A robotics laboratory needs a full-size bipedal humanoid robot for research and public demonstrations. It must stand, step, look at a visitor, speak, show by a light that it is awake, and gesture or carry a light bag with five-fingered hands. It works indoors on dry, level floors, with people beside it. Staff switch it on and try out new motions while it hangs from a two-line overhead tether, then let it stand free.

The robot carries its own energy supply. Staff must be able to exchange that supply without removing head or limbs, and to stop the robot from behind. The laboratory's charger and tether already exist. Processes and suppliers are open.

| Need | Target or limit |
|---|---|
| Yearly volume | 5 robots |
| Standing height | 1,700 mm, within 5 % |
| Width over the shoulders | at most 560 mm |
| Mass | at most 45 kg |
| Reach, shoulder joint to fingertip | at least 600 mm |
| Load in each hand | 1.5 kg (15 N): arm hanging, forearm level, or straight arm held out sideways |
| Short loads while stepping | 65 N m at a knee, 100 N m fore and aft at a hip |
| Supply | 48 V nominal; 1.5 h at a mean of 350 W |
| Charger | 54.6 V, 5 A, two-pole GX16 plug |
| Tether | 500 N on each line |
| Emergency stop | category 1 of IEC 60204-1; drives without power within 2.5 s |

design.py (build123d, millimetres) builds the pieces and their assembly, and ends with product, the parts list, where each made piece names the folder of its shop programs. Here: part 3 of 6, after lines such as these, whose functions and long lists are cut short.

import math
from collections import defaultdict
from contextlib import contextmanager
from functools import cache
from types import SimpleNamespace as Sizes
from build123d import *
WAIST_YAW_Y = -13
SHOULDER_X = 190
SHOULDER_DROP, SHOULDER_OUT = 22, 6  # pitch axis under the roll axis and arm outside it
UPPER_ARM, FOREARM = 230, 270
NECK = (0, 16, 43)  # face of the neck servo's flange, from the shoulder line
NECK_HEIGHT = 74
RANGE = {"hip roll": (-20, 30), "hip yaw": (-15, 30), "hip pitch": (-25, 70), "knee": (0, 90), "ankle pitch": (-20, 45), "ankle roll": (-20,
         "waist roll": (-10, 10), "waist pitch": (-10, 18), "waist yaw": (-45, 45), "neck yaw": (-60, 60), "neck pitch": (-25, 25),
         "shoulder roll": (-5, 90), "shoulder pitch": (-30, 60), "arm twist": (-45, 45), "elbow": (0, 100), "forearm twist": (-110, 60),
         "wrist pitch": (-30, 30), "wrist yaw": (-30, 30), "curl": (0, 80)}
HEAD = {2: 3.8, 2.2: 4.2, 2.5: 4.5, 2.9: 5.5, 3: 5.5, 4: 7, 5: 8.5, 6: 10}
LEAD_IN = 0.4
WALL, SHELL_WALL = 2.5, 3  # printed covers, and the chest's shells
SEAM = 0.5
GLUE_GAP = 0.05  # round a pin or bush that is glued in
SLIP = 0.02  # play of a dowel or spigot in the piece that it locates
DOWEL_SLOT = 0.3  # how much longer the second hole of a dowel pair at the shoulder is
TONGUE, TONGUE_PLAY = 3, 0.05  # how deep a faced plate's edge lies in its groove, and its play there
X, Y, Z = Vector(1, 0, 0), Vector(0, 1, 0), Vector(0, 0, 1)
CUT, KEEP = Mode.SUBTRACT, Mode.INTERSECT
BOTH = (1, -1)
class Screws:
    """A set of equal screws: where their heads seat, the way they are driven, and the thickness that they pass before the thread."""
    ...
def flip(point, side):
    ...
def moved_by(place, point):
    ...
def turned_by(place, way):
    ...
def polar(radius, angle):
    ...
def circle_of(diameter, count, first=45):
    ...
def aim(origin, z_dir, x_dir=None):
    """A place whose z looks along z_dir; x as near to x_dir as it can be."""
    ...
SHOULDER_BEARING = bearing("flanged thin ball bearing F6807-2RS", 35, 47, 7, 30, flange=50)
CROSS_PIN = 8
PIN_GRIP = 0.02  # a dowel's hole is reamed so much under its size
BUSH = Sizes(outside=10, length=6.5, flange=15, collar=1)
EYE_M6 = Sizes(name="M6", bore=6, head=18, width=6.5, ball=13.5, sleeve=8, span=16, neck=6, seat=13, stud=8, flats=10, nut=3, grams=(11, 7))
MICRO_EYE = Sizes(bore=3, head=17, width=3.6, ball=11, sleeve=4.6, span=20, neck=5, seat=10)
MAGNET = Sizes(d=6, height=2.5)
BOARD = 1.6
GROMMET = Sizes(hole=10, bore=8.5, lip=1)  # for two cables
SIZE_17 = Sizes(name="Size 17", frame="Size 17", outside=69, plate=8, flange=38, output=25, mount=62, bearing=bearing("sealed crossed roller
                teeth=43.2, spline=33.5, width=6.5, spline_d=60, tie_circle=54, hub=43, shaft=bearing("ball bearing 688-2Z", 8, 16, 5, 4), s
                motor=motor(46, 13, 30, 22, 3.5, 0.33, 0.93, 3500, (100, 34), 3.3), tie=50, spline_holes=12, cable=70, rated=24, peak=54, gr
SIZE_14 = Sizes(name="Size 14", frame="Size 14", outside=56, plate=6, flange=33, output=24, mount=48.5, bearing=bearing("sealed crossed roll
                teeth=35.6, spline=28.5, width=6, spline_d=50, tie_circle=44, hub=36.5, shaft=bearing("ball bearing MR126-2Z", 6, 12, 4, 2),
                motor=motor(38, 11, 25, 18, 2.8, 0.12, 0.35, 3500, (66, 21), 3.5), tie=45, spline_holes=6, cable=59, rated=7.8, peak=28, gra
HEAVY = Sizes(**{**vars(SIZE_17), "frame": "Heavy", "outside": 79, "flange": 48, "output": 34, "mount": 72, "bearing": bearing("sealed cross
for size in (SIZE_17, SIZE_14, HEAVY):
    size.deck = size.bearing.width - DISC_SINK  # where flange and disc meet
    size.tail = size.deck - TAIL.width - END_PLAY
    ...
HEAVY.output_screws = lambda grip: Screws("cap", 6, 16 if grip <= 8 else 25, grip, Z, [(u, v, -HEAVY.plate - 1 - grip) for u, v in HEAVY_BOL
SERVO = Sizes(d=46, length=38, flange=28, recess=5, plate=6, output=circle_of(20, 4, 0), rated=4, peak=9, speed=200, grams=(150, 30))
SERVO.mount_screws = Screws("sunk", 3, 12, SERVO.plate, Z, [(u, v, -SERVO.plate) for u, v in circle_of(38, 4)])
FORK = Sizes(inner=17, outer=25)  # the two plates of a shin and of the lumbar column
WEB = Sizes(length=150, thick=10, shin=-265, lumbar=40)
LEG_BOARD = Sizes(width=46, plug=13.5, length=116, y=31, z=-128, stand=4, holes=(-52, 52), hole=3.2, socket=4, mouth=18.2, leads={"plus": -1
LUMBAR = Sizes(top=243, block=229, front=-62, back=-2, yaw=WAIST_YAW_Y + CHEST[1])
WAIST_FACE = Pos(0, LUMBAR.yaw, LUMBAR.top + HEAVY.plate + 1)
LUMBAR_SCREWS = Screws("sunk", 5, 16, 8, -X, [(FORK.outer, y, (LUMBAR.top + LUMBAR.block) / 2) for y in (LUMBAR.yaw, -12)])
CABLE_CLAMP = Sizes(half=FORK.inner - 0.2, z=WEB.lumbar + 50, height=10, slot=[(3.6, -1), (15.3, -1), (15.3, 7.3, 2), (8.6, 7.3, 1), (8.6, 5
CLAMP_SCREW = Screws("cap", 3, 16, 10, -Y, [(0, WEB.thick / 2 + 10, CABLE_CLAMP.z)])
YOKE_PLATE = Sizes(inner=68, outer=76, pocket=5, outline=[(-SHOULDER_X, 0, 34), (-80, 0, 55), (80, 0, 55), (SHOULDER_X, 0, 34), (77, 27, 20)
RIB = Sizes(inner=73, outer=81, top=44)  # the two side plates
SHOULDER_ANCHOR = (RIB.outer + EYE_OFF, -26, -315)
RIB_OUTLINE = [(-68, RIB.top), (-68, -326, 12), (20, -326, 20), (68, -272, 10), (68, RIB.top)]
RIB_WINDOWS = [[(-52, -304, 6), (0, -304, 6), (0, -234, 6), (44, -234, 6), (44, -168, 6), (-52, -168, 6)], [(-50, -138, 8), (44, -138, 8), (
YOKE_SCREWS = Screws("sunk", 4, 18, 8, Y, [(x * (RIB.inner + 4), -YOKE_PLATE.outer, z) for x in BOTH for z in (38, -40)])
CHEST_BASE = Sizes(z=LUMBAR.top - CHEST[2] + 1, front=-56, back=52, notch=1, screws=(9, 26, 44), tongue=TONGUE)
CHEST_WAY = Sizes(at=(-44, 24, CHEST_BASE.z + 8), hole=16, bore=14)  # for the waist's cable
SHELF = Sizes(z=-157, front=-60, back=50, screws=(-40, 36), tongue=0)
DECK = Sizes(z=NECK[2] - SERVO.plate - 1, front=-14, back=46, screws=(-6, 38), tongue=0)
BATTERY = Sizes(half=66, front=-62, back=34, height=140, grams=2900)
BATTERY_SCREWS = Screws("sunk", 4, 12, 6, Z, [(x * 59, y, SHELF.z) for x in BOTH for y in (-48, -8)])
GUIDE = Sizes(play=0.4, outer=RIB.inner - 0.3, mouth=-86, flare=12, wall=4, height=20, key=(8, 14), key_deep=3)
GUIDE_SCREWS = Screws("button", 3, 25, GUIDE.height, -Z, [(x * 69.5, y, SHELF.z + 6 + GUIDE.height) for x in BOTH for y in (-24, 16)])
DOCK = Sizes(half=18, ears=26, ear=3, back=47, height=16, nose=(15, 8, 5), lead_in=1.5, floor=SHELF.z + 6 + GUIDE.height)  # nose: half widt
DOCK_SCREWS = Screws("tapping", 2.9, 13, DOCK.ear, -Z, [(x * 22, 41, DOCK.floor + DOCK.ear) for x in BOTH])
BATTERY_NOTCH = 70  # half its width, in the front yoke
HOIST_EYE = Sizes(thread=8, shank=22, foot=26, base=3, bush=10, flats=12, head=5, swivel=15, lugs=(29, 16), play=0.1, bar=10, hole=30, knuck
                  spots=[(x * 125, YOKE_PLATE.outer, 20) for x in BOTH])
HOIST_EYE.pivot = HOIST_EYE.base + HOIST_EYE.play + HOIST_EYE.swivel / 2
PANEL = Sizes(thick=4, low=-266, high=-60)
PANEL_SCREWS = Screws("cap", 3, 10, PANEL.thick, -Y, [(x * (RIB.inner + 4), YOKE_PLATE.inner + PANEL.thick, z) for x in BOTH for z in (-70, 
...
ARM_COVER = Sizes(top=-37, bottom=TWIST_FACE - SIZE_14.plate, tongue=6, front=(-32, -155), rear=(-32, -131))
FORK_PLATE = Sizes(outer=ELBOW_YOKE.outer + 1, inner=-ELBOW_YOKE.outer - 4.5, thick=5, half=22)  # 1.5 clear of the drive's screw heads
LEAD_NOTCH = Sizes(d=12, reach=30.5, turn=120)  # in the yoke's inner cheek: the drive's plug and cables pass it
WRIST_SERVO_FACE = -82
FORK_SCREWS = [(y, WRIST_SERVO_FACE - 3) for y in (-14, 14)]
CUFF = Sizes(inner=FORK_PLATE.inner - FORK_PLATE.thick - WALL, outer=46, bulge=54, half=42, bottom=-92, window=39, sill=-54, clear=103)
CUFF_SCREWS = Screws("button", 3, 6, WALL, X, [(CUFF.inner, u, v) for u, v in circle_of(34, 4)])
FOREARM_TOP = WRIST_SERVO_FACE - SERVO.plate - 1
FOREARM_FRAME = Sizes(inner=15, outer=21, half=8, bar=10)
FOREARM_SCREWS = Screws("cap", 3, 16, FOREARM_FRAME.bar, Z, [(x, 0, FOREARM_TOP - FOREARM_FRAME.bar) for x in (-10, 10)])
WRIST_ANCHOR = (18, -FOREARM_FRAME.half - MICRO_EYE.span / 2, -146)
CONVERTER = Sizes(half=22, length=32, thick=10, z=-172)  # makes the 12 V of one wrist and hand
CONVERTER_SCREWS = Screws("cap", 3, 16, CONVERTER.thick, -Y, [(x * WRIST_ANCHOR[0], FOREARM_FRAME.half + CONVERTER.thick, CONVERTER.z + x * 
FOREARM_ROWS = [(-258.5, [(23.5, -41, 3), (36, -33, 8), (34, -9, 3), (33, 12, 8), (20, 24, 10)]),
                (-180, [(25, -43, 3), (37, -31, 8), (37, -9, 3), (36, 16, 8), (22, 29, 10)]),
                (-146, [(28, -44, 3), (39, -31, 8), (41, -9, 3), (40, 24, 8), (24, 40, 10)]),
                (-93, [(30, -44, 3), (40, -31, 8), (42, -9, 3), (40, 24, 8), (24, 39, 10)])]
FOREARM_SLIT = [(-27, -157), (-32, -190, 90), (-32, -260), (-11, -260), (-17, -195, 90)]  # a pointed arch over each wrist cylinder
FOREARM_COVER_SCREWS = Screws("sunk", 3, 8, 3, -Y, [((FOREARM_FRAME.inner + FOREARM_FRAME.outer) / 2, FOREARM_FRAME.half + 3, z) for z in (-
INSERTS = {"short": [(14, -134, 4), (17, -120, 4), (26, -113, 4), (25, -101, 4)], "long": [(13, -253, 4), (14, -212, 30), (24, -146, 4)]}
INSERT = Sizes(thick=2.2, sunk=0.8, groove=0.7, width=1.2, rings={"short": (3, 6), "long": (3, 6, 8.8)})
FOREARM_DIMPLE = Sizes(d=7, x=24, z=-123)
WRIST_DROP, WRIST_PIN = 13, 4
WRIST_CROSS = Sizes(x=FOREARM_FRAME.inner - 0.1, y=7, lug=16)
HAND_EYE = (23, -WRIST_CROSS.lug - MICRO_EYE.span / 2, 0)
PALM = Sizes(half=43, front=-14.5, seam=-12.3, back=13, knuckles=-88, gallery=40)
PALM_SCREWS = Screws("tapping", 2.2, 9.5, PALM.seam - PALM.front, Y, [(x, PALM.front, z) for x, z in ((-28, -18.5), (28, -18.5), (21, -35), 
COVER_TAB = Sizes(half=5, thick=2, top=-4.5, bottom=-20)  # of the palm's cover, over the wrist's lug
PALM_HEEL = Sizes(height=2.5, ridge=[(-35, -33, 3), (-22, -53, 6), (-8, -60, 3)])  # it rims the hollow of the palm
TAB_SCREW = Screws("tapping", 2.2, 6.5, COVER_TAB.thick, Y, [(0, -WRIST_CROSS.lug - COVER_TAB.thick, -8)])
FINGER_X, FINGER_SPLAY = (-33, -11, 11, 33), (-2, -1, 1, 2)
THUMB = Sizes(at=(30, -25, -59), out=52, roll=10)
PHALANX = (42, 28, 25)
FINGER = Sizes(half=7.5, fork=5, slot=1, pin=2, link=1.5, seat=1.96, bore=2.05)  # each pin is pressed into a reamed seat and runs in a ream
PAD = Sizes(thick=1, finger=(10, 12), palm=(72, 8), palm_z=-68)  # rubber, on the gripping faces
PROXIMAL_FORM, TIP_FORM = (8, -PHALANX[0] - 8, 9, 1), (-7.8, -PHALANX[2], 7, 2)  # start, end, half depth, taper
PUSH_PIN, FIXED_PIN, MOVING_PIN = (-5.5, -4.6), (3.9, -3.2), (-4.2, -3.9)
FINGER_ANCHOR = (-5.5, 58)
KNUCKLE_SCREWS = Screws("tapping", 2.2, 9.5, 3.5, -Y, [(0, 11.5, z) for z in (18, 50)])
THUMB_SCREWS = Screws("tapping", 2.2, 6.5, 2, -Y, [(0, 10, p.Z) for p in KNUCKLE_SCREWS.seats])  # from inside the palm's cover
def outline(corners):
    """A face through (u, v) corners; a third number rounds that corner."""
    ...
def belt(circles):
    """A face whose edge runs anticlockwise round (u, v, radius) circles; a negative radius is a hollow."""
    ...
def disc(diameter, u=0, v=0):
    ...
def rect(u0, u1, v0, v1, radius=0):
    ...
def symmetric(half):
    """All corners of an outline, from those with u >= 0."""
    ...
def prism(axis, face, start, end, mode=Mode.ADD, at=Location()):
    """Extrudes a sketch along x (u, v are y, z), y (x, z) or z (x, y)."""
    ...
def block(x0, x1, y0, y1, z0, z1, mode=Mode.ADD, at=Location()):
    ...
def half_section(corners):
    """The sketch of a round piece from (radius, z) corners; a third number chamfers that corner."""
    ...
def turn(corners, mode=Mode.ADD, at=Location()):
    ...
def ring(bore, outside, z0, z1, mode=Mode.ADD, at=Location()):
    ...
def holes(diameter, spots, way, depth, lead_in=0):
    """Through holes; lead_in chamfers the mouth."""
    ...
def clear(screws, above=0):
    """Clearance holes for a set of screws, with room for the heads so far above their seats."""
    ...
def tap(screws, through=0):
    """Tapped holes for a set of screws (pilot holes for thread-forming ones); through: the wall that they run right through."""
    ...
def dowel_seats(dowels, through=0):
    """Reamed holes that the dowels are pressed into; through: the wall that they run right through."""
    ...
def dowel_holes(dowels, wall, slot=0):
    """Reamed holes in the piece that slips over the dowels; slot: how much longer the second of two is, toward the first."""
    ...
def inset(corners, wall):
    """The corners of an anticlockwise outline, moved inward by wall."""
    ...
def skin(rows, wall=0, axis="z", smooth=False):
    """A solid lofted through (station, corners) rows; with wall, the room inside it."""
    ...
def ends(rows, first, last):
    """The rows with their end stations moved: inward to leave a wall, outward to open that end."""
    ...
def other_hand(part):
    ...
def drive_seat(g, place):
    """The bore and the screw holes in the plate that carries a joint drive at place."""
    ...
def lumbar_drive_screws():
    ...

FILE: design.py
def make_lumbar_block():
    with BuildPart() as head:
        block(-FORK.inner, FORK.inner, LUMBAR.front, LUMBAR.back, LUMBAR.block, LUMBAR.top)
        clear(lumbar_drive_screws())
        dowel_holes(HEAVY.output_dowels.seen_from(WAIST_FACE.inverse()), LUMBAR.top - LUMBAR.block)
        for side in BOTH:
            tap(LUMBAR_SCREWS.mirrored(side))
    return head.part


def rib_screws(level, thick):
    """Screws through a side plate into the edge of a floor of the chest."""
    return Screws("sunk", 4 if thick > 6 else 3, 16, 8 - level.tongue, -X, [(RIB.outer, y, level.z + thick / 2) for y in level.screws])


def floor_plate(level, thick):
    block(-RIB.inner - level.tongue, RIB.inner + level.tongue, level.front, level.back, level.z, level.z + thick)
    for side in BOTH:
        tap(rib_screws(level, thick).mirrored(side))


def make_chest_base():
    """Milled on both faces, so that its tongues fit the ribs' grooves; their edges have a lead-in."""
    with BuildPart() as base:
        floor_plate(CHEST_BASE, 8)
        chamfer([edge for edge in base.edges().filter_by(Axis.Y) if abs(edge.center().X) > RIB.inner], LEAD_IN)
        for side in BOTH:  # the shoulder cylinders pass here
            prism("z", rect(side * 44, side * 90, CHEST_BASE.front - 10, CHEST_BASE.notch, 4), CHEST_BASE.z, CHEST_BASE.z + 8, CUT)
        holes(CHEST_WAY.hole, [CHEST_WAY.at], -Z, 8)
        drive_seat(HEAVY, Pos(0, WAIST_YAW_Y, CHEST_BASE.z + 8))
        tap(IMU_SCREWS, 8)
    return base.part


def make_battery_shelf():
    with BuildPart() as shelf:
        floor_plate(SHELF, 6)
        prism("z", rect(-42, 42, -44, 36, 8), SHELF.z, SHELF.z + 6, CUT)
        clear(BATTERY_SCREWS)
        tap(GUIDE_SCREWS, 6)
    return shelf.part


def make_battery_guide():
    g, b, floor = GUIDE, BATTERY, SHELF.z + 6
    rail, throat, stop = b.half + g.play, g.mouth + g.flare, b.back + 0.1
    with BuildPart() as guide:
        block(-g.outer, g.outer, g.mouth, stop + g.wall, floor, floor + g.height)
        prism("z", outline(symmetric([(g.outer - 1.5, g.mouth), (rail, throat), (rail, stop)])), floor, floor + g.height, CUT)
        block(-DOCK.ears - 1, DOCK.ears + 1, stop, DOCK.back, floor, DOCK.floor)
        tap(DOCK_SCREWS)
        prism("z", outline([(rail, throat), (rail + 1, throat), (rail + 1, stop + 1), (rail - g.key_deep, stop + 1), (rail - g.key_deep, throat + g.flare)]), floor + g.key[0], floor + g.key[1])
        clear(GUIDE_SCREWS)
    return guide.part


def neck_servo_place():
    return aim((*NECK[:2], DECK.z), -Z)


def make_neck_deck():
    with BuildPart() as deck:
        floor_plate(DECK, 6)
        drive_seat(SERVO, neck_servo_place())
        way = [(0, 0), *(polar(2 * NECK_WAY.outer, angle) for angle in (20, 90, 160))]  # the head's cables swing here
        prism("z", (disc(2 * NECK_WAY.outer).cut(disc(2 * NECK_WAY.inner)) & outline(way)), DECK.z, DECK.z + 6, CUT, Pos(0, NECK[1], 0))
    return deck.part


def one_side(screws, side):
    return Screws(screws.kind, screws.d, screws.length, screws.grip, screws.way, [p for p in screws.seats if p.X * side > 0])


def make_rib(side):
    with BuildPart() as rib:
        prism("x", outline(RIB_OUTLINE), side * RIB.inner, side * RIB.outer)
        for window in RIB_WINDOWS:
            prism("x", outline(window), side * RIB.inner, side * RIB.outer, CUT)
        holes(EYE_M6.bore, [(side * RIB.outer, *SHOULDER_ANCHOR[1:])], -X * side, 8)
        prism("x", belt([(y, CHEST_BASE.z + 4, 4 + TONGUE_PLAY / 2) for y in (CHEST_BASE.notch - 6, CHEST_BASE.back)]), side * RIB.inner, side * (RIB.inner + TONGUE), CUT)
        for level, thick in ((CHEST_BASE, 8), (SHELF, 6), (DECK, 6)):
            clear(rib_screws(level, thick).mirrored(side))
        for screws in (YOKE_SCREWS, YOKE_SCREWS.seen_from(Rot(0, 0, 180)), PANEL_SCREWS, COLLAR_SCREWS):
            tap(one_side(screws, side))
        for screws in (CHEST_SCREWS, BACK_SCREWS):
            tap(screws.mirrored(side), 8)
    return rib.part

def make_shoulder_yoke(end):
    """The front one (1) is notched behind the bib, for the battery to slide out; the rear one (-1) stands turned half round."""
    y, notch = YOKE_PLATE, SHELF.z + 6 + BATTERY.height + 3
    with BuildPart() as yoke:
        prism("y", belt(y.outline), -y.outer, -y.inner)
        if end > 0:
            prism("y", rect(-BATTERY_NOTCH, BATTERY_NOTCH, -100, notch, 6), -y.outer, -y.inner, CUT)
        else:
            holes(HOIST_EYE.thread + 0.4, [(x, -y.outer, z) for x, _, z in HOIST_EYE.spots], Y, 8)
        top = 28 if end > 0 else 4  # the rear one stays solid round the hoist eyes
        for u0, u1, v0, v1 in ((-64, 64, notch + 10 if end > 0 else -45, 37), (90, 156, -30, top), (-156, -90, -30, top)):
            prism("y", rect(u0, u1, v0, v1, 8), -y.inner - y.pocket, -y.inner, CUT)
        holes(SHOULDER_BEARING.seat, [(x, -y.inner, 0) for x in (-SHOULDER_X, SHOULDER_X)], -Y, 8, LEAD_IN)
        clear(YOKE_SCREWS)
    return yoke.part


def make_back_panel():
    with BuildPart() as panel:
        prism("y", rect(-RIB.outer + 0.5, RIB.outer - 0.5, PANEL.low, PANEL.high, 4), YOKE_PLATE.inner, PANEL_FACE)
        prism("y", rect(-56, 56, -172, -155, 5), YOKE_PLATE.inner, PANEL_FACE, CUT)
        holes(GROMMET.hole, PANEL_WAYS, -Y, PANEL.thick)
        for screws in (PANEL_SCREWS, COMPUTER_SCREWS, CONTACTOR_SCREWS):
            clear(screws)
        tap(POWER_SCREWS, PANEL.thick)
        tap(RESISTOR_SCREWS, PANEL.thick)
    return panel.part


def unit_holes(screws):
    """The tapped holes of a bought unit."""
    holes(screws.d, [p + screws.way * screws.grip for p in screws.seats], screws.way, screws.length - screws.grip + 1.5)


def dock_nose(more=0):
    (half, _, high), z = DOCK.nose, DOCK.floor + DOCK.height / 2
    return rect(-half - more, half + more, z - high - more, z + high + more, 2.5 + more)


def make_battery_dock():
    d, face = DOCK, BATTERY.back + 0.2
    with BuildPart() as dock:
        prism("y", dock_nose(), BATTERY.back - d.nose[1], face)
        chamfer(dock.edges().group_by(Axis.Y)[0], d.lead_in)
        block(-d.half, d.half, face, d.back, d.floor, d.floor + d.height)
        block(-d.ears, d.ears, face, d.back, d.floor, d.floor + d.ear)
        holes(DOCK_SCREWS.d + 0.8, DOCK_SCREWS.seats, -Z, d.ear)
    return dock.part


def make_battery():
    b, floor = BATTERY, SHELF.z + 6
    with BuildPart() as battery:
        prism("z", rect(-b.half, b.half, b.front, b.back, 6), floor, floor + b.height)
        prism("y", dock_nose(0.3), b.back - DOCK.nose[1] - 0.3, b.back, CUT)  # its socket
        block(b.half - GUIDE.key_deep, b.half, b.front, b.back, floor + GUIDE.key[0] - GUIDE.play, floor + GUIDE.key[1] + GUIDE.play, CUT)
        prism("z", rect(-48, 48, b.front - 28, b.front + 12, 10).cut(rect(-41, 41, b.front - 22, b.front + 20, 5)), floor + 60, floor + 74)  # handle
        unit_holes(BATTERY_SCREWS)
    return battery.part


def make_computer():
    c = COMPUTER
    with BuildPart() as computer:
        prism("y", rect(-c.width / 2, c.width / 2, c.z - c.height / 2, c.z + c.height / 2, 4), PANEL_FACE, PANEL_FACE + c.depth)
        ring(16, 46, c.depth - 8, c.depth, CUT, aim((0, PANEL_FACE, c.z), Y))  # its fan
        for x in (-46, -40, -34, -28, 28, 34, 40, 46):
            block(x - 1.5, x + 1.5, PANEL_FACE + c.depth - 10, PANEL_FACE + c.depth, c.z - c.height, c.z + c.height, CUT)
        unit_holes(COMPUTER_SCREWS)
    return computer.part


def make_power_board():
    p = POWER_BOARD
    with BuildPart() as board:
        prism("z", rect(-p.width / 2, p.width / 2, -p.height / 2, p.height / 2), 0, BOARD)
        holes(LEG_BOARD.hole, [(u, v, 0) for u, v in p.holes], Z, BOARD)
    return board.part


def make_contactor():
    c = CONTACTOR
    with BuildPart() as contactor:
        prism("y", rect(c.x - c.width / 2, c.x + c.width / 2, c.z - c.height / 2, c.z + c.height / 2, 4), PANEL_FACE, PANEL_FACE + c.depth)
        unit_holes(CONTACTOR_SCREWS)
    return contactor.part


def make_brake_resistor():
    r = RESISTOR
    with BuildPart() as resistor:
        for length, depth in ((r.length, r.ear), (r.body, r.depth)):
            prism("y", rect(r.x - r.width / 2, r.x + r.width / 2, r.z - length / 2, r.z + length / 2, 2), PANEL_FACE, PANEL_FACE + depth)
        clear(RESISTOR_SCREWS)
    return resistor.part


def make_imu():
    with BuildPart() as imu:
        prism("z", rect(-17, 17, 29, 51, 2), CHEST_BASE.z + 8, CHEST_BASE.z + 16)
        clear(IMU_SCREWS)
    return imu.part


def make_power_button():
    """The panel's face is z = 0."""
    b = POWER_BUTTON
    with BuildPart() as button:
        turn([(0, -b.deep), (b.thread / 2 - 1, -b.deep), (b.thread / 2 - 1, -b.shank), (b.thread / 2, -b.shank), (b.thread / 2, 0), (b.head / 2, 0), (b.head / 2, 2, 0.8), (0, 2)])
    return button.part


def make_panel_nut():
    """M16 x 1, 18 across flats."""
    with BuildPart() as nut:
        prism("z", outline(circle_of(18 / math.cos(math.pi / 6), 6, 30)), 0, 2)
        ring(0, 16, 0, 2, CUT)
    return nut.part


def make_cable_clamp():
    """Holds the legs' and hips' cables to the lumbar web."""
    c, face = CABLE_CLAMP, WEB.thick / 2  # rubber tape on the cables fills the slots and is squeezed; it is not drawn
    with BuildPart() as clamp:
        block(-c.half, c.half, face, face + CLAMP_SCREW.grip, c.z - c.height / 2, c.z + c.height / 2)
        for side in BOTH:
            prism("z", outline([(side * x, face + y, *rest) for x, y, *rest in c.slot]), c.z - c.height, c.z + c.height, CUT)
        clear(CLAMP_SCREW)
    return clamp.part


def make_speaker():
    s = SPEAKER
    with BuildPart() as speaker:
        turn([(0, 5), (8, 6), (s.d / 2 - 3, 0), (s.d / 2, 0), (s.d / 2, 3), (15, 9), (15, s.depth), (0, s.depth)])
    return speaker.part


# ================================================================ Chest skin

def pod_rows(side):
    rows = [(z, [(100, front - 8), (ridge, CHEST_SPLIT - 19, 12), (ridge, CHEST_SPLIT + 24, 20), (100, rear + 10)]) for z, ridge, front, rear in POD_ROWS]
    return rows if side > 0 else [(z, [(-c[0], *c[1:]) for c in reversed(corners)]) for z, corners in rows]


def torso_solid(wall):
    """The trunk with the bulges over the shoulder cylinders; with wall, the room inside."""
    rows = [(z, symmetric(half)) for z, half in (*CHEST_ROWS, BACK_TOP)]
    pods = [[*pod, (-96, pod[-1][1])] for pod in map(pod_rows, BOTH)]
    if not wall:
        return skin(rows).fuse(*map(skin, pods))
    return skin(ends(rows, -0.1, 0.1), wall).fuse(*(skin(ends(pod, 4, 1), WALL) for pod in pods))


@cache
def make_torso_skin():
    """The whole hollow skin with its posts, from which front and back are cut."""
    outside = torso_solid(0)
    with BuildPart() as torso:
        add(outside)
        add(torso_solid(SHELL_WALL), mode=CUT)
        for side in BOTH:
            for screws in (CHEST_SCREWS.mirrored(side), BACK_SCREWS.mirrored(side)):
                add([outside & Solid.make_cylinder(5.5, 90, Plane((side * RIB.outer, p.Y, p.Z), z_dir=X * side)) for p in screws.seats])
                clear(screws, 80)
            block(side * 104, side * 170, -70, 66, -112, 0, CUT)
            prism("x", outline([(-62, -100), (-34, -134, 8), (-8, -134, 8), (10, -100)]), side * 124, side * 170, CUT)
            prism("y", outline([(side * c[0], *c[1:]) for c in ARMPIT]), -110, -69, CUT)
    return torso.part


def split_line(gap):
    y, z = BELLY_SPLIT
    return [(CHEST_SPLIT + gap, 60), (CHEST_SPLIT + gap, z + gap), (y + gap, z + gap), (y + gap, -460)]


def make_chest_shell():
    skin_ = make_torso_skin()
    with BuildPart() as shell:
        add(skin_)
        prism("x", outline([*split_line(0), (-120, -460), (-120, 60)]), -200, 200, KEEP)
        block(-200, 200, -200, 200, CHEST_ROWS[-1][0], 100, CUT)  # the bib is a piece of its own, to fit the printer
        prism("y", disc(SPEAKER.d + 0.4, 0, SPEAKER.z), CHEST_FACE - 1, CHEST_FACE + 5, CUT)
    return shell.part


def make_back_shell():
    skin_ = make_torso_skin()
    with BuildPart() as shell:
        add(skin_)
        prism("x", outline([*split_line(SEAM)[1:3], (130, BELLY_SPLIT[1] + SEAM), (130, 60), (YOKE_PLATE.outer + SEAM, 60), (YOKE_PLATE.outer + SEAM, -58), (CHEST_SPLIT + SEAM, -58)]), -200, 200, KEEP)
        for unit in (STOP_BUTTON, POWER_BUTTON, CHARGE_SOCKET):
            holes(unit.hole, [(unit.at[0], BACK_FACE, unit.at[2])], -Y, SHELL_WALL)
        for z in range(-140, -80, 10):  # vents of the computer
            prism("y", rect(-50, 50, z, z + 4, 1.9), 100, 120, CUT)
        for z in range(-240, -190, 10):
            prism("y", rect(-50, 50, z, z + 4, 1.9), 100, 120, CUT)
    return shell.part


def make_breastplate():
    """The bib in front of the yoke, and the raised panel with the speaker's grille."""
    back, low, g = -YOKE_PLATE.outer, BIB_ROWS[0][0], GRILLE
    rows = [(z, symmetric([(half - 8, front, 5), (half, front + 5, 2), (half, back + 5)])) for z, half, front in BIB_ROWS]
    profile = [(front - BREASTPLATE.proud, z) for z, _, front in BIB_ROWS]
    with BuildPart() as panel:
        prism("y", outline(symmetric(BREASTPLATE.outline)), -120, back)
        prism("x", outline([(profile[0][0], -240), (CHEST_FACE, -240), (CHEST_FACE, low), (back, low), (back, 40), (profile[-1][0], 40), *reversed(profile)]), -100, 100, KEEP)
        add(skin(rows))
        block(-120, 120, back, back + 10, low, 50, CUT)
        add(skin(ends(rows, -0.1, -4), WALL), mode=CUT)
        diamonds = []
        for row in range(g.rows):
            size, count = g.largest - (g.largest - g.smallest) * row / (g.rows - 1), 7 - row % 2
            diamonds += [outline([(g.pitch * (k - (count - 1) / 2) + u, g.low + row * g.pitch * 0.6 + v) for u, v in circle_of(size, 4, 0)]) for k in range(count)]
        prism("y", Sketch(diamonds), CHEST_FACE - 5, CHEST_FACE, CUT)
        holes(BREASTPLATE.hole, [(x, CHEST_FACE - 5, z) for x, z in BREASTPLATE.holes], Y, 20)
    return panel.part


def make_collar():
    """The cover over the shoulders."""
    half = YOKE_PLATE.inner - SEAM

    def rows(floor):
        stations = [(-r[0], *r[1:]) for r in reversed(COLLAR_ROWS[1:])] + COLLAR_ROWS[1:]
        return [(x, [(-half, edge - floor), (half, edge - floor), (half, edge), (44, shoulder, 30), (0, crown, 150), (-44, shoulder, 30), (-half, edge)]) for x, edge, shoulder, crown in stations]
    with BuildPart() as collar:
        add(skin(rows(2.5), axis="x"))
        add(skin(ends(rows(10), -0.1, 0.1), WALL, "x"), mode=CUT)
        for p in COLLAR_SCREWS.seats:
            prism("z", disc(10, p.X, p.Y), RIB.top, 65)
        prism("z", disc(NECK_HOLE, *NECK[:2]), 0, 100, CUT)
        block(-NECK_SLOT / 2, NECK_SLOT / 2, NECK[1], 100, 0, 100, CUT)  # it slides off forward, past the neck
        clear(COLLAR_SCREWS, 30)
    return collar.part


# ================================================================ Neck and head

def make_neck():
    rows = [(z, symmetric([(half, front, 38 if z < 30 else 30), (half, back, 36)])) for z, half, front, back in NECK_ROWS]
    (_, y, z), lug = NECK_EYE, EYE_BUSH.lug
    with BuildPart() as neck:
        add(skin(rows, smooth=True))
        add(skin(ends(rows, NECK_FLOOR, 0.1), 3.5, smooth=True), mode=CUT)
        throat = Solid.extrude(outline(symmetric(THROAT.outline)).moved(Plane.XZ.location), -Y * 60)
        add(throat.cut(skin(rows, THROAT.deep, smooth=True)), mode=CUT)
        prism("x", outline(NECK_SLOPE), -50, 50, CUT)
        ring(0, SERVO.flange + 2, 0, NECK_SCREWS.grip)
        for side in BOTH:
            prism("x", belt([(0, NECK_HEIGHT, 7), (-14, 12, 8), (14, 12, 8)]), side * (NECK_LUG + 3), side * (NECK_LUG + 11))
        prism("x", outline([(NECK_WEB.front, NECK_FLOOR), *NECK_WEB.foot, (y + lug, z - lug, 5), (y + lug, z + lug, 6), (y - lug, z + lug, 6), *NECK_WEB.back, (NECK_WEB.front, NECK_WEB.top)]),
              -NECK_LUG - 11, -MICRO_EYE.span / 2)
        holes(NECK_PIN + GLUE_GAP, [(-30, 0, NECK_HEIGHT)], X, 60)
        holes(NECK_WAY.outer - NECK_WAY.inner, [(0, (NECK_WAY.inner + NECK_WAY.outer) / 2, 0)], Z, NECK_SCREWS.grip)
        eye_bush_holes(neck_eye_screw(NECK_EYE), NECK_LUG + 11 - MICRO_EYE.span / 2)
        clear(NECK_SCREWS)
    return neck.part


def neck_eye_screw(eye):
    return Screws("button", 3, 25, MICRO_EYE.span, -X, [Vector(eye) + X * (MICRO_EYE.span / 2)])


def eye_bush_holes(screws, wall):
    holes(EYE_BUSH.d + GLUE_GAP, [p + screws.way * screws.grip for p in screws.seats], screws.way, wall)


def make_eye_bush():
    """Tapped M3."""
    with BuildPart() as bush:
        turn([(1.5, 0), (EYE_BUSH.d / 2, 0, LEAD_IN), (EYE_BUSH.d / 2, EYE_BUSH.length, LEAD_IN), (1.5, EYE_BUSH.length)])
    return bush.part


def make_head_frame():
    c, mast = CAMERA, -MICRO_EYE.span / 2
    with BuildPart() as frame:
        prism("z", rect(-HEAD_FRAME, HEAD_FRAME, HEAD_FRONT, 36, 2), HEAD_FLOOR, HEAD_FLOOR + 8)
        prism("x", belt([(0, 0, 7), (8, HEAD_FLOOR, 7), (-8, HEAD_FLOOR, 7)]), -NECK_LUG - 2.7, NECK_LUG + 2.7)
        prism("x", outline([(c.back, HEAD_FLOOR + 4), (35, HEAD_FLOOR + 4), (HEAD_EYE[1] + 7, HEAD_EYE[2] + 7, 6), (c.back, LENSES.z + 8)]), mast - 9, mast)
        prism("x", outline([(c.back + 12, 36, 6), (26, 36, 6), (44, 118, 6), (c.back + 12, 138, 6)]), mast - 9, mast, CUT)
        prism("x", disc(2 * EYE_BUSH.lug + 2, *HEAD_EYE[1:]), mast - 9, mast)
        block(-30, 30, c.back, c.back + 6, LENSES.z - 12, LENSES.z + 8)
        prism("z", rect(4, 20, -36, -10, 6), HEAD_FLOOR, HEAD_FLOOR + 8, CUT)
        holes(NECK_PIN + 0.3, [(-30, 0, 0)], X, 60)
        eye_bush_holes(neck_eye_screw(HEAD_EYE), 9)
        tap(CAMERA_SCREWS, 6)
        tap(SKULL_SCREWS)
    return frame.part


def make_camera():
    c = CAMERA
    with BuildPart() as camera:
        prism("y", rect(-c.width / 2, c.width / 2, LENSES.z - c.height + 6, LENSES.z + 6, 7), c.front, c.back)
        for x, front in zip(LENSES.x, LENSES.front):
            prism("y", disc(LENSES.barrel, x, LENSES.z), front, c.front)
        clear(CAMERA_SCREWS, 8)
    return camera.part


@cache
def head_solid(wall):
    """Lofted from front to back through full, rounded sections that narrow toward the jaw."""
    sections, c = [], HEAD_FULLNESS
    for k, (y, low, top, half, lean) in enumerate(HEAD_ROWS):
        steep = (k / (len(HEAD_ROWS) - 1)) ** 4
        y, low, top, half = y - wall * steep, low + wall * (1 - steep), top - wall * (1 - steep), half - wall * (1 - steep)
        points = [Vector(u * (half - lean * (0.4 - v) ** 2 * 0.8), y, (top + low) / 2 + v * (top - low) / 2) for u, v in symmetric([(0, -1), (c, -c), (1, 0), (c, c), (0, 1)])]
        handles = [(after - before) / 5.5 for before, after in zip(points[-1:] + points[:-1], points[1:] + points[:1])]
        sections.append(Wire([Edge.make_bezier(points[i - 1], points[i - 1] + handles[i - 1], points[i] - handles[i], points[i]) for i in range(len(points))]))
    return Solid.make_loft(sections)


def face_solid(depth):
    """All that lies behind the face, less depth."""
    arc = [Vector(0, y + depth, z) for y, z in FACE.profile]
    axis = [Vector(0, FACE.axis, p.Z) for p in arc]
    section = Face(Wire([Edge.make_three_point_arc(*arc), Edge.make_line(arc[2], axis[2]), Edge.make_line(axis[2], axis[0]), Edge.make_line(axis[0], arc[0])]))
    return Solid.revolve(section.rotate(Axis((0, FACE.axis, 0), Z), -80), 160, Axis((0, FACE.axis, 0), Z))


def light_edge(up, y):
    """Height of the light strip's lower (-1) or upper (1) edge at y; behind the pitch axis it runs to a point."""
    (y0, z0), (y1, z1) = LIGHT.front, LIGHT.tip
    height = LIGHT.height - (LIGHT.height - LIGHT.point) * max(y, 0) / y1
    return z0 + (z1 - z0) * (y - y0) / (y1 - y0) + up * height / 2


def light_slot():
    stations = (-100, 0, LIGHT.tip[0])
    return outline([(y, light_edge(-1, y)) for y in stations] + [(y, light_edge(1, y)) for y in reversed(stations)])


def above_light():
    return outline([(-100, light_edge(1, -100)), (0, light_edge(1, 0)), (0, 200), (-100, 200)])


@cache
def make_head_skin():
    with BuildPart() as head:
        add(head_solid(0) & face_solid(0))
        add(head_solid(SKULL_WALL) & face_solid(3), mode=CUT)
        block(-100, 100, -120, 120, -60, JAW, CUT)
        prism("x", outline([(24, JAW - 1), (70, JAW - 1), (70, 16, 4), (50, 8)]), -36, 36, CUT)
    return head.part


def make_skull():
    head, c = make_head_skin(), FACE_CATCH
    front = Solid.extrude(above_light().moved(Plane.YZ.offset(-100).location), X * 200).cut(face_solid(4))
    with BuildPart() as skull:
        add(head)
        add(front, mode=CUT)
        prism("x", light_slot(), -100, 100, CUT)
        for side in BOTH:
            # a bracket in front of the frame, above the light strip, and a ledge that rests on the frame
            for x, y, z, deep, high in ((HEAD_FRAME - 11, HEAD_FRONT - 4, HEAD_FLOOR + 15, 4, 12), (HEAD_FRAME - 3, 8, HEAD_FLOOR + 8, 16, 4)):
                add(head_solid(SKULL_WALL / 2) & Solid.make_box(50, deep, high, Plane((min(side * x, side * (x + 50)), y, z))))
            block(side * (HEAD_FRAME - 11), side * (HEAD_FRAME + 2), HEAD_FRONT - 4, HEAD_FRONT, HEAD_FLOOR - 1, HEAD_FLOOR + 16)
        for x, y, z in c.spots:
            add(head_solid(SKULL_WALL / 2) & Solid.make_box(30, MAGNET.height + c.enter + 2, c.boss, Plane((x - c.boss / 2 if x > 0 else x + c.boss / 2 - 30, y, z - c.boss / 2))))
        holes(c.pocket, c.spots, Y, MAGNET.height + c.enter)
        clear(SKULL_SCREWS)
    return skull.part


def make_face_panel():
    head, c = make_head_skin(), FACE_CATCH
    with BuildPart() as panel:
        add(head)
        prism("x", above_light(), -100, 100, KEEP)
        add(face_solid(3.8), mode=CUT)
        add([face_solid(1.5) & Solid.make_cylinder(c.boss / 2, 20, Plane(p, z_dir=-Y)) for p in c.spots])
        holes(c.pocket, c.spots, -Y, MAGNET.height - c.enter)
        holes(LENSES.d, [(x, -100, LENSES.z) for x in LENSES.x], Y, 60)
    return panel.part


def make_light_strip():
    head = make_head_skin()
    with BuildPart() as strip:
        add(head)
        prism("x", light_slot(), -100, 100, KEEP)
    return strip.part


def make_light_tape():
    """An LED tape, stuck all along the inside of the strip."""
    middle = [(y, light_edge(0, y)) for y in (-100, LIGHT.tape_end)]
    band = outline([(y, z - LIGHT.tape / 2) for y, z in middle] + [(y, z + LIGHT.tape / 2) for y, z in reversed(middle)])
    with BuildPart() as tape:
        add(head_solid(SKULL_WALL + GLUE_GAP) & face_solid(3 + GLUE_GAP))
        prism("x", band, -100, 100, KEEP)
        add(head_solid(SKULL_WALL + LIGHT.tape_thick) & face_solid(3 + LIGHT.tape_thick), mode=CUT)
    return tape.part


# ================================================================ Shoulder and upper arm

def pitch_drive_place():
    return aim((SHOULDER_FACE, 0, -SHOULDER_DROP), -X, Y)


def pitch_output_place():
    """The same face, in the upper arm's frame."""
    return aim((SHOULDER_FACE - SHOULDER_OUT, 0, 0), -X, Y)


def make_shoulder_plate():
    half = CHEEK.inner
    with BuildPart() as plate:
        prism("x", outline([(-half, 20), (-half, -SHOULDER_DROP - half, half - 0.1), (half, -SHOULDER_DROP - half, half - 0.1), (half, 20)]), SHOULDER_FACE, CHEEK.end)
        drive_seat(SIZE_17, pitch_drive_place())
        for end in BOTH:
            tap(cheek_screws(CHEEK_SCREWS, end))
            dowel_seats(cheek_screws(CHEEK_DOWELS, end))
    return plate.part


def cheek_screws(screws, end):
    """The set at the front (1), or the same at the rear (-1)."""
    return screws if end > 0 else screws.mirrored().seen_from(Rot(0, 0, 180))


def make_shoulder_cheek(end):
    with BuildPart() as cheek:
        prism("y", belt(CHEEK_OUTLINE), -end * CHEEK.outer, -end * CHEEK.inner)
        holes(EYE_M6.bore, [(SHOULDER_EYE[0], -end * CHEEK.inner, SHOULDER_EYE[2])], -Y * end, 8)
        clear(cheek_screws(CHEEK_SCREWS, end))
        clear(cheek_screws(TRUNNION_SCREWS, end))
        holes(TRUNNION.pilot, [(0, -end * CHEEK.outer, 0)], Y * end, 8)
        dowel_holes(cheek_screws(CHEEK_DOWELS, end), 8, DOWEL_SLOT)
    return cheek.part


def make_trunnion():
    """z runs outward along the roll axis."""
    t, journal, pilot, start = TRUNNION, SHOULDER_BEARING.bore / 2, (TRUNNION.pilot - SLIP) / 2, CHEEK.outer - TRUNNION.enter
    with BuildPart() as trunnion:
        turn([(t.bore / 2, start), (pilot, start, LEAD_IN), (pilot, CHEEK.outer), (t.d / 2, CHEEK.outer, LEAD_IN), (t.d / 2, t.shoulder), (journal, t.shoulder),
              (journal, t.end, LEAD_IN), (t.bore / 2, t.end)])
        for screws in (TRUNNION_SCREWS, HOOD_SCREWS):
            tap(screws.seen_from(aim((0, 0, 0), -Y)))
    return trunnion.part


def make_shoulder_hood():
    """A faceted flank between two round caps; on top it is round about the roll axis, so that it passes under the collar."""
    h, gap = HOOD, YOKE_PLATE.inner - 1

    def dome(wall):
        front = [(r - wall, y + 0.6 * wall) for y, r in h.radii]
        return Solid.revolve(half_section([(0, front[0][1]), *front, *((r, -y) for r, y in reversed(front)), (0, -front[0][1])]), 360, Axis.Z).moved(aim((0, 0, 0), Y))

    def flank(wall):
        def plan(less):
            half = [(-60, less - h.face), (h.cap - 12, less - h.face), (h.bend - 0.6 * less, 0.8 * less - TRUNNION.end), (h.side - less, 0.4 * less - h.flat, 6)]
            return [*half, *((x, -y, *rest) for x, y, *rest in reversed(half))]
        return skin([(h.low - wall, plan(wall)), (h.high - h.bevel - wall / 2, plan(wall)), (h.high - wall, plan(wall + h.bevel - 2))])
    with BuildPart() as hood:
        add(dome(0))
        block(-100, 100, -100, 100, -100, h.high - 5, CUT)
        add(flank(0))
        add([dome(WALL), flank(WALL)], mode=CUT)
        block(-100, h.inner, -100, 100, -100, 100, CUT)
        for end in BOTH:
            prism("y", outline([(-100, -60), (h.cap - 3, -60), (h.cap + 3, 0), (h.cap + 7, 60), (-100, 60)]), end * gap, end * TRUNNION.end, CUT)
            block(-100, h.cap - 14, end * TRUNNION.end, end * 100, -100, 100, CUT)
            prism("z", outline([(h.cap - 14, end * TRUNNION.end), (h.bend - 1, end * TRUNNION.end), (h.cap - 14, end * (h.face - 0.5))]), h.low, h.high - h.bevel - 1)
            prism("y", disc(2 * h.cap), end * TRUNNION.end, end * (h.face + 0.5))
        for end in BOTH:
            clear(cheek_screws(HOOD_SCREWS, end), 1)
    return hood.part


def arm_drive_screws():
    return SIZE_17.output_screws(ARM_PLATE.outer - ARM_PLATE.inner).seen_from(pitch_output_place().inverse())


def arm_cover_screws(end):
    """end: 1 for the front half, -1 for the rear one."""
    return Screws("sunk", 3, 10, ARM_SECTION[2][0] - ARM_PLATE.outer, -X, [(ARM_SECTION[2][0], -6 * end, z) for z in (ARM_COVER.front if end > 0 else ARM_COVER.rear)])


def make_arm_plate():
    a = ARM_PLATE
    with BuildPart() as plate:
        prism("x", outline(symmetric([(a.half, ARM_COVER.bottom - 0.6), (a.half, ARM_COVER.bottom + 8, 4), (a.waist, ARM_COVER.bottom + 14, 4), (a.waist, -28, 10), (a.half, -18, 10), (a.half, a.half, a.half - 0.1)])), a.inner, a.outer)
        for side in BOTH:
            block(a.inner - ARM_RIBS.height, a.inner, side * ARM_RIBS.inner, side * ARM_RIBS.outer, ARM_RIBS.bottom, ARM_RIBS.top)
        clear(arm_drive_screws())
        dowel_holes(SIZE_17.output_dowels.seen_from(pitch_output_place().inverse()), a.outer - a.inner, DOWEL_SLOT)
        clear(ARM_BASE_SCREWS)
        clear(ARM_HEEL_SCREWS)
        holes(3, [(a.outer, y, z) for z in {*ARM_COVER.front, *ARM_COVER.rear} for y in (-6, 6)], -X, a.outer - a.inner)  # both rows, so that it serves either arm
    return plate.part

def twist_drive_place():
    return Pos(0, 0, TWIST_FACE) * Rot(0, 0, 90)


def make_arm_base():
    plan, top = belt([(0, 0, 29), (ARM_PLATE.inner - 1, -20, 1), (ARM_PLATE.inner - 1, 20, 1)]), TWIST_FACE + ARM_HEEL.height
    with BuildPart() as base:
        prism("z", plan, ARM_COVER.bottom, top)
        block(-60, ARM_PLATE.inner - ARM_HEEL.thick, -60, 60, TWIST_FACE, top, CUT)
        drive_seat(SIZE_14, twist_drive_place())
        tap(ARM_BASE_SCREWS)
        tap(ARM_HEEL_SCREWS, ARM_HEEL.thick)
    return base.part


def make_arm_cover(end, side):
    c, section = ARM_COVER, symmetric(ARM_SECTION)

    def scoop(wall):
        return outline([(-60, ARM_SCOOP[0][1] - wall), *((y + wall * 1.2, z, *rest) for y, z, *rest in ARM_SCOOP), (-60, ARM_SCOOP[-1][1])])
    room = Solid.extrude(outline(inset(section, WALL)).moved(Pos(0, 0, c.bottom)), Z * (c.tongue - c.bottom))
    room = room.cut(Solid.extrude(scoop(WALL).moved(Plane.YZ.offset(-60).location), X * (60 + ARM_PLATE.inner)))
    with BuildPart() as cover:
        prism("z", outline(section), c.bottom, c.tongue)
        block(-60, ARM_PLATE.inner + 1, -60, 60, c.top, c.tongue, CUT)
        prism("x", scoop(0), -60, ARM_PLATE.inner, CUT)
        add(room, mode=CUT)
        for low, high in ((c.bottom, c.bottom + 16), (-30, c.tongue)):
            block(ARM_PLATE.inner - 0.3, ARM_PLATE.outer + 0.1, -ARM_PLATE.half - 0.3, ARM_PLATE.half + 0.3, low, high, CUT)
        for z in (*c.front, *c.rear):
            block(ARM_PLATE.outer, ARM_PLATE.outer + WALL, -11, 11, z - 6, z + 6)
        prism("y", rect(-60, -10, -64, 0, 10), 16, 60, CUT)  # way for the cables
        block(-60, 60, end * -SEAM / 2, end * 60, c.bottom, c.tongue, CUT)
        clear(arm_cover_screws(end))
    return cover.part if side > 0 else other_hand(cover.part)


# ================================================================ Elbow and forearm

def elbow_drive_place():
    return aim((ELBOW_YOKE.inner, 0, 0), -X, Y)


def twist_screws():
    return SIZE_14.output_screws(ELBOW_YOKE.top - ELBOW_YOKE.deck).seen_from(TWIST_OUTPUT.inverse())


def lead_notches():
    return [moved_by(elbow_drive_place() * Rot(0, 0, side * LEAD_NOTCH.turn), (0, LEAD_NOTCH.reach - LEAD_NOTCH.d / 2, 2 * ELBOW_YOKE.inner)) for side in BOTH]


def make_elbow_yoke():
    e = ELBOW_YOKE
    with BuildPart() as yoke:
        prism("x", belt([(0, 0, e.radius), (22, e.top - 3, 3), (-22, e.top - 3, 3)]), -e.outer, e.outer)
        prism("y", rect(-e.inner, e.inner, -50, e.deck, 3), -40, 40, CUT)
        holes(SIZE_14.outside + 0.3, [(-e.outer, 0, 0)], X, e.outer - e.inner)
        drive_seat(SIZE_14, elbow_drive_place())
        holes(LEAD_NOTCH.d, lead_notches(), -X, e.outer - e.inner)
        clear(twist_screws())
        dowel_holes(SIZE_14.output_dowels.seen_from(TWIST_OUTPUT.inverse()), e.top - e.deck)
    return yoke.part


def make_elbow_hub():
    """Closes the yoke's inner cheek round the motor, and carries the forearm's inner pivot; z runs inward from the elbow's middle."""
    e, bore, end = ELBOW_YOKE, SIZE_14.spline_d / 2 + 0.05, FORK_PLATE.thick - FORK_PLATE.inner - 0.2
    start, face = e.inner + 2.1, -FORK_PLATE.inner - BUSH.collar - 0.1
    with BuildPart() as hub:
        turn([(bore, start), (SIZE_14.outside / 2 + 0.19, start, LEAD_IN), (SIZE_14.outside / 2 + 0.19, e.outer), (e.radius - 3, e.outer), (e.radius - 3, face),
              (CROSS_PIN / 2, face), (CROSS_PIN / 2, end, LEAD_IN), (0, end), (0, e.outer + 0.3), (bore, e.outer + 0.3)])
        holes(HEAD[3] + 0.5, [(p.X, p.Y, e.inner) for p in SIZE_14.tie_screws.seats], Z, face - e.inner)
    return hub.part


def fork_screws(face):
    """face: 1 for the outer plate, -1 for the inner one."""
    x = FORK_PLATE.outer + FORK_PLATE.thick if face > 0 else FORK_PLATE.inner - FORK_PLATE.thick
    return Screws("sunk", 3, 12, FORK_PLATE.thick, -X * face, [(x, y, z) for y, z in FORK_SCREWS])


def make_fork_plate(face):
    f = FORK_PLATE
    start = f.outer if face > 0 else f.inner
    with BuildPart() as plate:
        prism("x", outline(symmetric([(f.half, WRIST_SERVO_FACE - 7), (f.half, f.half, f.half - 0.1)])), start, start + face * f.thick)
        prism("x", rect(-12, 12, -70, -30, 6), start, start + face * f.thick, CUT)
        clear(fork_screws(face))
        if face > 0:
            clear(SIZE_14.output_screws(f.thick).seen_from(elbow_drive_place().inverse()))
            dowel_holes(SIZE_14.output_dowels.seen_from(elbow_drive_place().inverse()), f.thick)
        else:
            holes(BUSH.outside, [(start, 0, 0)], -X, f.thick)
            tap(CUFF_SCREWS, f.thick)
    return plate.part


def make_fork_base():
    with BuildPart() as base:
        block(FORK_PLATE.inner, FORK_PLATE.outer, -25, 25, WRIST_SERVO_FACE - 6, WRIST_SERVO_FACE)
        drive_seat(SERVO, Pos(0, 0, WRIST_SERVO_FACE))
        for face in BOTH:
            tap(fork_screws(face))
    return base.part


def make_elbow_cuff():
    """Alike at front and back but for the window; the right one is its mirror image."""
    c = CUFF

    def section(outer):
        return [(c.inner, -27, 6), (c.inner + 14, -c.half, 6), (outer - 14, -c.half, 6), (outer, -27, 6), (outer, 27, 6), (outer - 14, c.half, 6), (c.inner + 14, c.half, 6), (c.inner, 27, 6)]
    rows = [(c.bottom, section(c.outer)), (-48, section(c.outer)), (-26, section(c.bulge)), (14, section(c.bulge)), (41, section(c.outer + 2))]
    with BuildPart() as cuff:
        add(skin(rows))
        add(skin(ends(rows, -0.1, 0.1), WALL), mode=CUT)
        prism("x", outline(symmetric([(c.half + 1, c.bottom - 1), (c.half + 1, 0), (30, 28, 20), (14, 39, 20)])), -60, 60, KEEP)
        prism("y", rect(-c.window, c.window, c.sill, 60, 30), -60, 0, CUT)
        prism("y", rect(-c.window, c.window, 10, 60, 6), 0, 60, CUT)
        prism("z", disc(c.clear), ELBOW_YOKE.top, 80, CUT, Rot(RANGE["elbow"][1], 0, 0))  # room for the upper arm at full bend
        holes(BUSH.outside + 1, [(c.inner, 0, 0)], X, WALL)
        clear(CUFF_SCREWS)
    return cuff.part


def wrist_eye_screws(eye):
    return Screws("button", 3, 25, MICRO_EYE.span, Y, [flip(eye, side) - Y * (MICRO_EYE.span / 2) for side in BOTH])


def make_forearm_frame():
    f, end = FOREARM_FRAME, -FOREARM - 6
    with BuildPart() as frame:
        prism("y", outline(symmetric([(0, FOREARM_TOP - f.bar), (f.inner, FOREARM_TOP - f.bar, 2.7), (f.inner, end), (f.outer, end), (f.outer, FOREARM_TOP)])[1:]), -f.half, f.half)
        holes(WRIST_PIN - PIN_GRIP, [(-f.outer, 0, -FOREARM)], X, 2 * f.outer)
        clear(FOREARM_SCREWS)
        tap(wrist_eye_screws(WRIST_ANCHOR))
        tap(CONVERTER_SCREWS)
        for side in BOTH:
            tap(FOREARM_COVER_SCREWS.mirrored(side))
    return frame.part


def make_hand_converter():
    c, face = CONVERTER, FOREARM_FRAME.half
    with BuildPart() as converter:
        prism("y", rect(-c.half, c.half, c.z - c.length / 2, c.z + c.length / 2, 3), face, face + c.thick)
        clear(CONVERTER_SCREWS)
    return converter.part


def insert_place():
    """The flat palm side of the forearm, which leans a little."""
    (z0, first), (z1, last) = FOREARM_ROWS[0], FOREARM_ROWS[-1]
    return Pos(0, first[0][1], z0) * Rot(math.degrees(math.atan2(first[0][1] - last[0][1], z1 - z0)), 0, 0) * Pos(0, 0, -z0)


def make_forearm_cover(side):
    def flat(z):
        return moved_by(insert_place(), (0, 0, z)).Y
    rows = [(z, symmetric([(half[0][0], flat(z), half[0][2]), *half[1:]])) for z, half in FOREARM_ROWS]
    with BuildPart() as cover:
        add(skin(rows))
        add(skin(ends(rows, -0.1, 0.1), WALL), mode=CUT)
        add([skin(rows, WALL / 2) & Solid.make_cylinder(5, 40, Plane((p.X, FOREARM_FRAME.half, p.Z), z_dir=Y)) for p in FOREARM_COVER_SCREWS.seats])
        prism("x", outline(FOREARM_SLIT), 28, 60, CUT)
        for corners in INSERTS.values():
            prism("y", outline(inset(symmetric(corners), -0.3)), -1, INSERT.sunk, CUT, insert_place())
        prism("y", disc(FOREARM_DIMPLE.d, FOREARM_DIMPLE.x, FOREARM_DIMPLE.z), -1, INSERT.sunk, CUT, insert_place())
        block(-60, SEAM / 2, -60, 60, -300, 0, CUT)
        clear(FOREARM_COVER_SCREWS, 30)
    return cover.part if side > 0 else other_hand(cover.part)


def make_insert(kind):
    """A bright plate with nested grooves, lying on y = 0."""
    i, corners = INSERT, symmetric(INSERTS[kind])
    face = i.sunk - i.thick
    with BuildPart() as insert:
        prism("y", outline(corners), face, i.sunk)
        for depth in i.rings[kind]:
            prism("y", outline(inset(corners, depth)).cut(outline(inset(corners, depth + i.width))), face, face + i.groove, CUT)
    return insert.part


def make_wrist_cross():
    w = WRIST_CROSS
    with BuildPart() as cross:
        prism("y", outline(symmetric([(6, -WRIST_DROP - 6, 5.9), (6, -5, 3), (w.x, -5), (w.x, 5)])), -w.y + 0.1, w.y - 0.1)
        holes(WRIST_PIN + 0.05, [(-w.x, 0, 0)], X, 2 * w.x)
        holes(WRIST_PIN + 0.05, [(0, -w.y, -WRIST_DROP)], Y, 2 * w.y)
    return cross.part


# ================================================================ Hand

def digit_places():
    """Where the knuckles of the four fingers and the thumb stand on the left hand."""
    return [*(Pos(x, 0, PALM.knuckles) * Rot(0, -splay, 0) for x, splay in zip(FINGER_X, FINGER_SPLAY)), Pos(THUMB.at) * Rot(0, -THUMB.out, 0) * Rot(0, 0, -THUMB.roll)]


def palm_plan():
    return outline(symmetric([(PALM.half, PALM.knuckles + 9, 3), (PALM.half, -24, 8), (22, -11, 4)]))


def wrist_lugs():
    return outline(symmetric([(18, -14), (HAND_EYE[0] + EYE_BUSH.lug, -EYE_BUSH.lug, 5), (HAND_EYE[0] + EYE_BUSH.lug, EYE_BUSH.lug - 0.5, 6), (10, EYE_BUSH.lug - 0.5), (5, 8, 3)]))


def digit_pocket(place):
    prism("z", rect(-8, 8, PALM.seam, 8), 0, 64, CUT, place)


def make_palm(side):
    """A tray, open toward its cover: the fingers' cylinders lie in four channels, and are plugged together in the gallery across their ends."""
    p, w = PALM, WRIST_CROSS
    with BuildPart() as palm:
        prism("y", palm_plan(), p.seam, p.back)
        fillet([e for e in palm.edges() if e.center().Y > p.back - 0.1], 2)
        prism("y", wrist_lugs(), -w.lug, EYE_BUSH.length - w.lug)
        prism("y", belt([(0, 0, 6), (-10, -11, 3), (10, -11, 3)]), -w.lug, -w.y)
        prism("y", belt([(0, 0, 6), (-10, -14, 3), (10, -14, 3)]), w.y, w.lug)
        for place in digit_places()[:-1]:
            digit_pocket(place)
            clear(KNUCKLE_SCREWS.seen_from(place.inverse()), 3)
        prism("y", outline(symmetric([(p.gallery, -31, 2), (p.gallery, -26, 2), (p.gallery - 8, -21, 2)])), p.seam, -2, CUT)
        prism("z", rect(-24, -14, -8, 8, 2), -26, -10, CUT)
        holes(WRIST_PIN + GLUE_GAP, [(0, -w.lug, 0)], Y, 2 * w.lug)
        eye_bush_holes(wrist_eye_screws(HAND_EYE), EYE_BUSH.length)
        tap(PALM_SCREWS)
        tap(TAB_SCREW)
    return palm.part if side > 0 else other_hand(palm.part)


def make_palm_cover(side):
    """Shuts the tray, and carries the thumb in its mound."""
    p, t, lug, thumb = PALM, COVER_TAB, WRIST_CROSS.lug, digit_places()[-1]
    mound = [(z, symmetric([(10, -15, 6), (10.5, -2), (foot, 18)])) for z, foot in ((9, 11), (30, 24), (52, 22), (66, 11))]
    with BuildPart() as cover:
        prism("y", palm_plan(), p.front, p.seam)
        chamfer(cover.edges().group_by(Axis.Y)[0], 0.8)
        add(skin(mound).moved(thumb))
        for (x0, z0, r0), (x1, z1, r1) in zip(PALM_HEEL.ridge, PALM_HEEL.ridge[1:]):
            foot, crest = (belt([(x0, z0, r0 - less), (x1, z1, r1 - less)]).moved(Plane.XZ.offset(less - p.front).location) for less in (0, PALM_HEEL.height))
            loft([foot, crest], ruled=True)
        prism("y", rect(-t.half, t.half, t.bottom, t.top, 3), -lug - t.thick, p.seam)
        block(-2 * p.half, 2 * p.half, p.seam, p.back, 2 * p.knuckles, 20, CUT)
        prism("y", outline(symmetric([(18.2, -14.3), (2 * p.half, 24)])), -lug, p.back, CUT)  # the wrist's lugs
        digit_pocket(thumb)
        holes(5, [moved_by(thumb, (0, -7, 63))], turned_by(thumb, Z), 6)
        clear(THUMB_SCREWS.seen_from(thumb.inverse()), 10)
        clear(PALM_SCREWS, 30)
        clear(TAB_SCREW)
    return cover.part if side > 0 else other_hand(cover.part)


def finger_pins(pins, half, diameter=FINGER.seat):
    holes(diameter, [(-half, y, z) for y, z in pins], X, 2 * half)


def tongues(circles):
    """The two leaves that enter a fork, with the links' slot between them."""
    for side in BOTH:
        prism("x", belt(circles), side * FINGER.slot, side * (FINGER.fork - 0.2))


def make_knuckle():
    """Carries one digit and its cylinder, and slides into the palm."""
    f, (y, z) = FINGER, FINGER_ANCHOR
    with BuildPart() as knuckle:
        block(-f.half, f.half, 2.5, 8, 11, z + 4)
        tongues([(0, 0, 2.6), (*FIXED_PIN, 2.4), (5, 13, 2.5)])
        for side in BOTH:
            prism("x", belt([(y, z, 3.5), (4, z, 3.5)]), side * 2.2, side * 5)
        finger_pins([(0, 0), FIXED_PIN, FINGER_ANCHOR], f.half)
        tap(KNUCKLE_SCREWS, 5.5)
    return knuckle.part


def phalanx_body(start, end, deep, taper):
    """The rounded outer form of a finger's segment, from z = start down to end."""
    half = FINGER.half
    add(skin([(z, rect_corners) for z, rect_corners in ((end, symmetric([(half, taper - deep, 2.4), (half, deep - taper, 2.4)])), (start, symmetric([(half, -deep, 2.4), (half, deep, 2.4)])))]))


def make_proximal():
    f, length = FINGER, PHALANX[0]
    with BuildPart() as bone:
        phalanx_body(*PROXIMAL_FORM)
        prism("x", belt([(0, 0, 7), (-3.5, -6, 5.4), (-4, -length + 10, 4.4), (0, -length - 1, 4), (FIXED_PIN[0], FIXED_PIN[1] - length, 3), (4, -length + 8, 4.2), (4, -8, 4.9)]), -10, 10, KEEP)
        block(-f.fork, f.fork, -12, 12, -10.5, 12, CUT)
        block(-f.fork, f.fork, -12, 12, -length - 12, -length + 9.5, CUT)
        block(-f.slot, f.slot, -6.5, 7.2, -length, 0, CUT)
        finger_pins([(0, 0)], f.half, f.bore)
        finger_pins([FIXED_PIN], f.half, f.pin + 0.3)  # the link's pin goes in through here
        finger_pins([PUSH_PIN, (0, -length), (FIXED_PIN[0], FIXED_PIN[1] - length)], f.half)
    return bone.part


def make_middle():
    f, length = FINGER, PHALANX[1]
    with BuildPart() as bone:
        phalanx_body(-9, -length - 8, 7.8, 0.6)
        prism("x", belt([(-3, -12, 4.6), (-3.4, -length + 9, 3.9), (0, -length, 4), (3.6, -length + 4, 3.7), (3.6, -12, 4)]), -10, 10, KEEP)
        tongues([(0, 0, 2.8), (*MOVING_PIN, 2.6), (-4, -12, 2.6), (-0.4, -12, 2.6)])
        block(-f.fork, f.fork, -12, 12, -length - 12, -length + 8, CUT)
        block(-f.slot, f.slot, -6.4, 6.4, -length, 0, CUT)
        finger_pins([(0, 0)], f.half, f.bore)
        finger_pins([MOVING_PIN, (0, -length)], f.half)
    return bone.part


def make_fingertip():
    f = FINGER
    with BuildPart() as tip:
        phalanx_body(*TIP_FORM)
        fillet(tip.edges().group_by(Axis.Z)[0], 2)
        tongues([(0, 0, 2.8), (*MOVING_PIN, 2.6), (-3.6, -9, 2.6), (2, -9, 2.6)])
        finger_pins([(0, 0)], f.half, f.bore)
        finger_pins([MOVING_PIN], f.half)
    return tip.part


def make_pad(width, length):
    with BuildPart() as pad:
        prism("z", rect(-width / 2, width / 2, -length / 2, length / 2, 2), 0, PAD.thick)
    return pad.part


def pad_place(start, end, deep, taper, z):
    """On the gripping face of a segment, at z."""
    return aim((0, taper * (z - start) / (end - start) - deep, z), (0, -1, taper / (end - start)))


def link_length(length):
    return math.dist(FIXED_PIN, (MOVING_PIN[0], MOVING_PIN[1] - length))
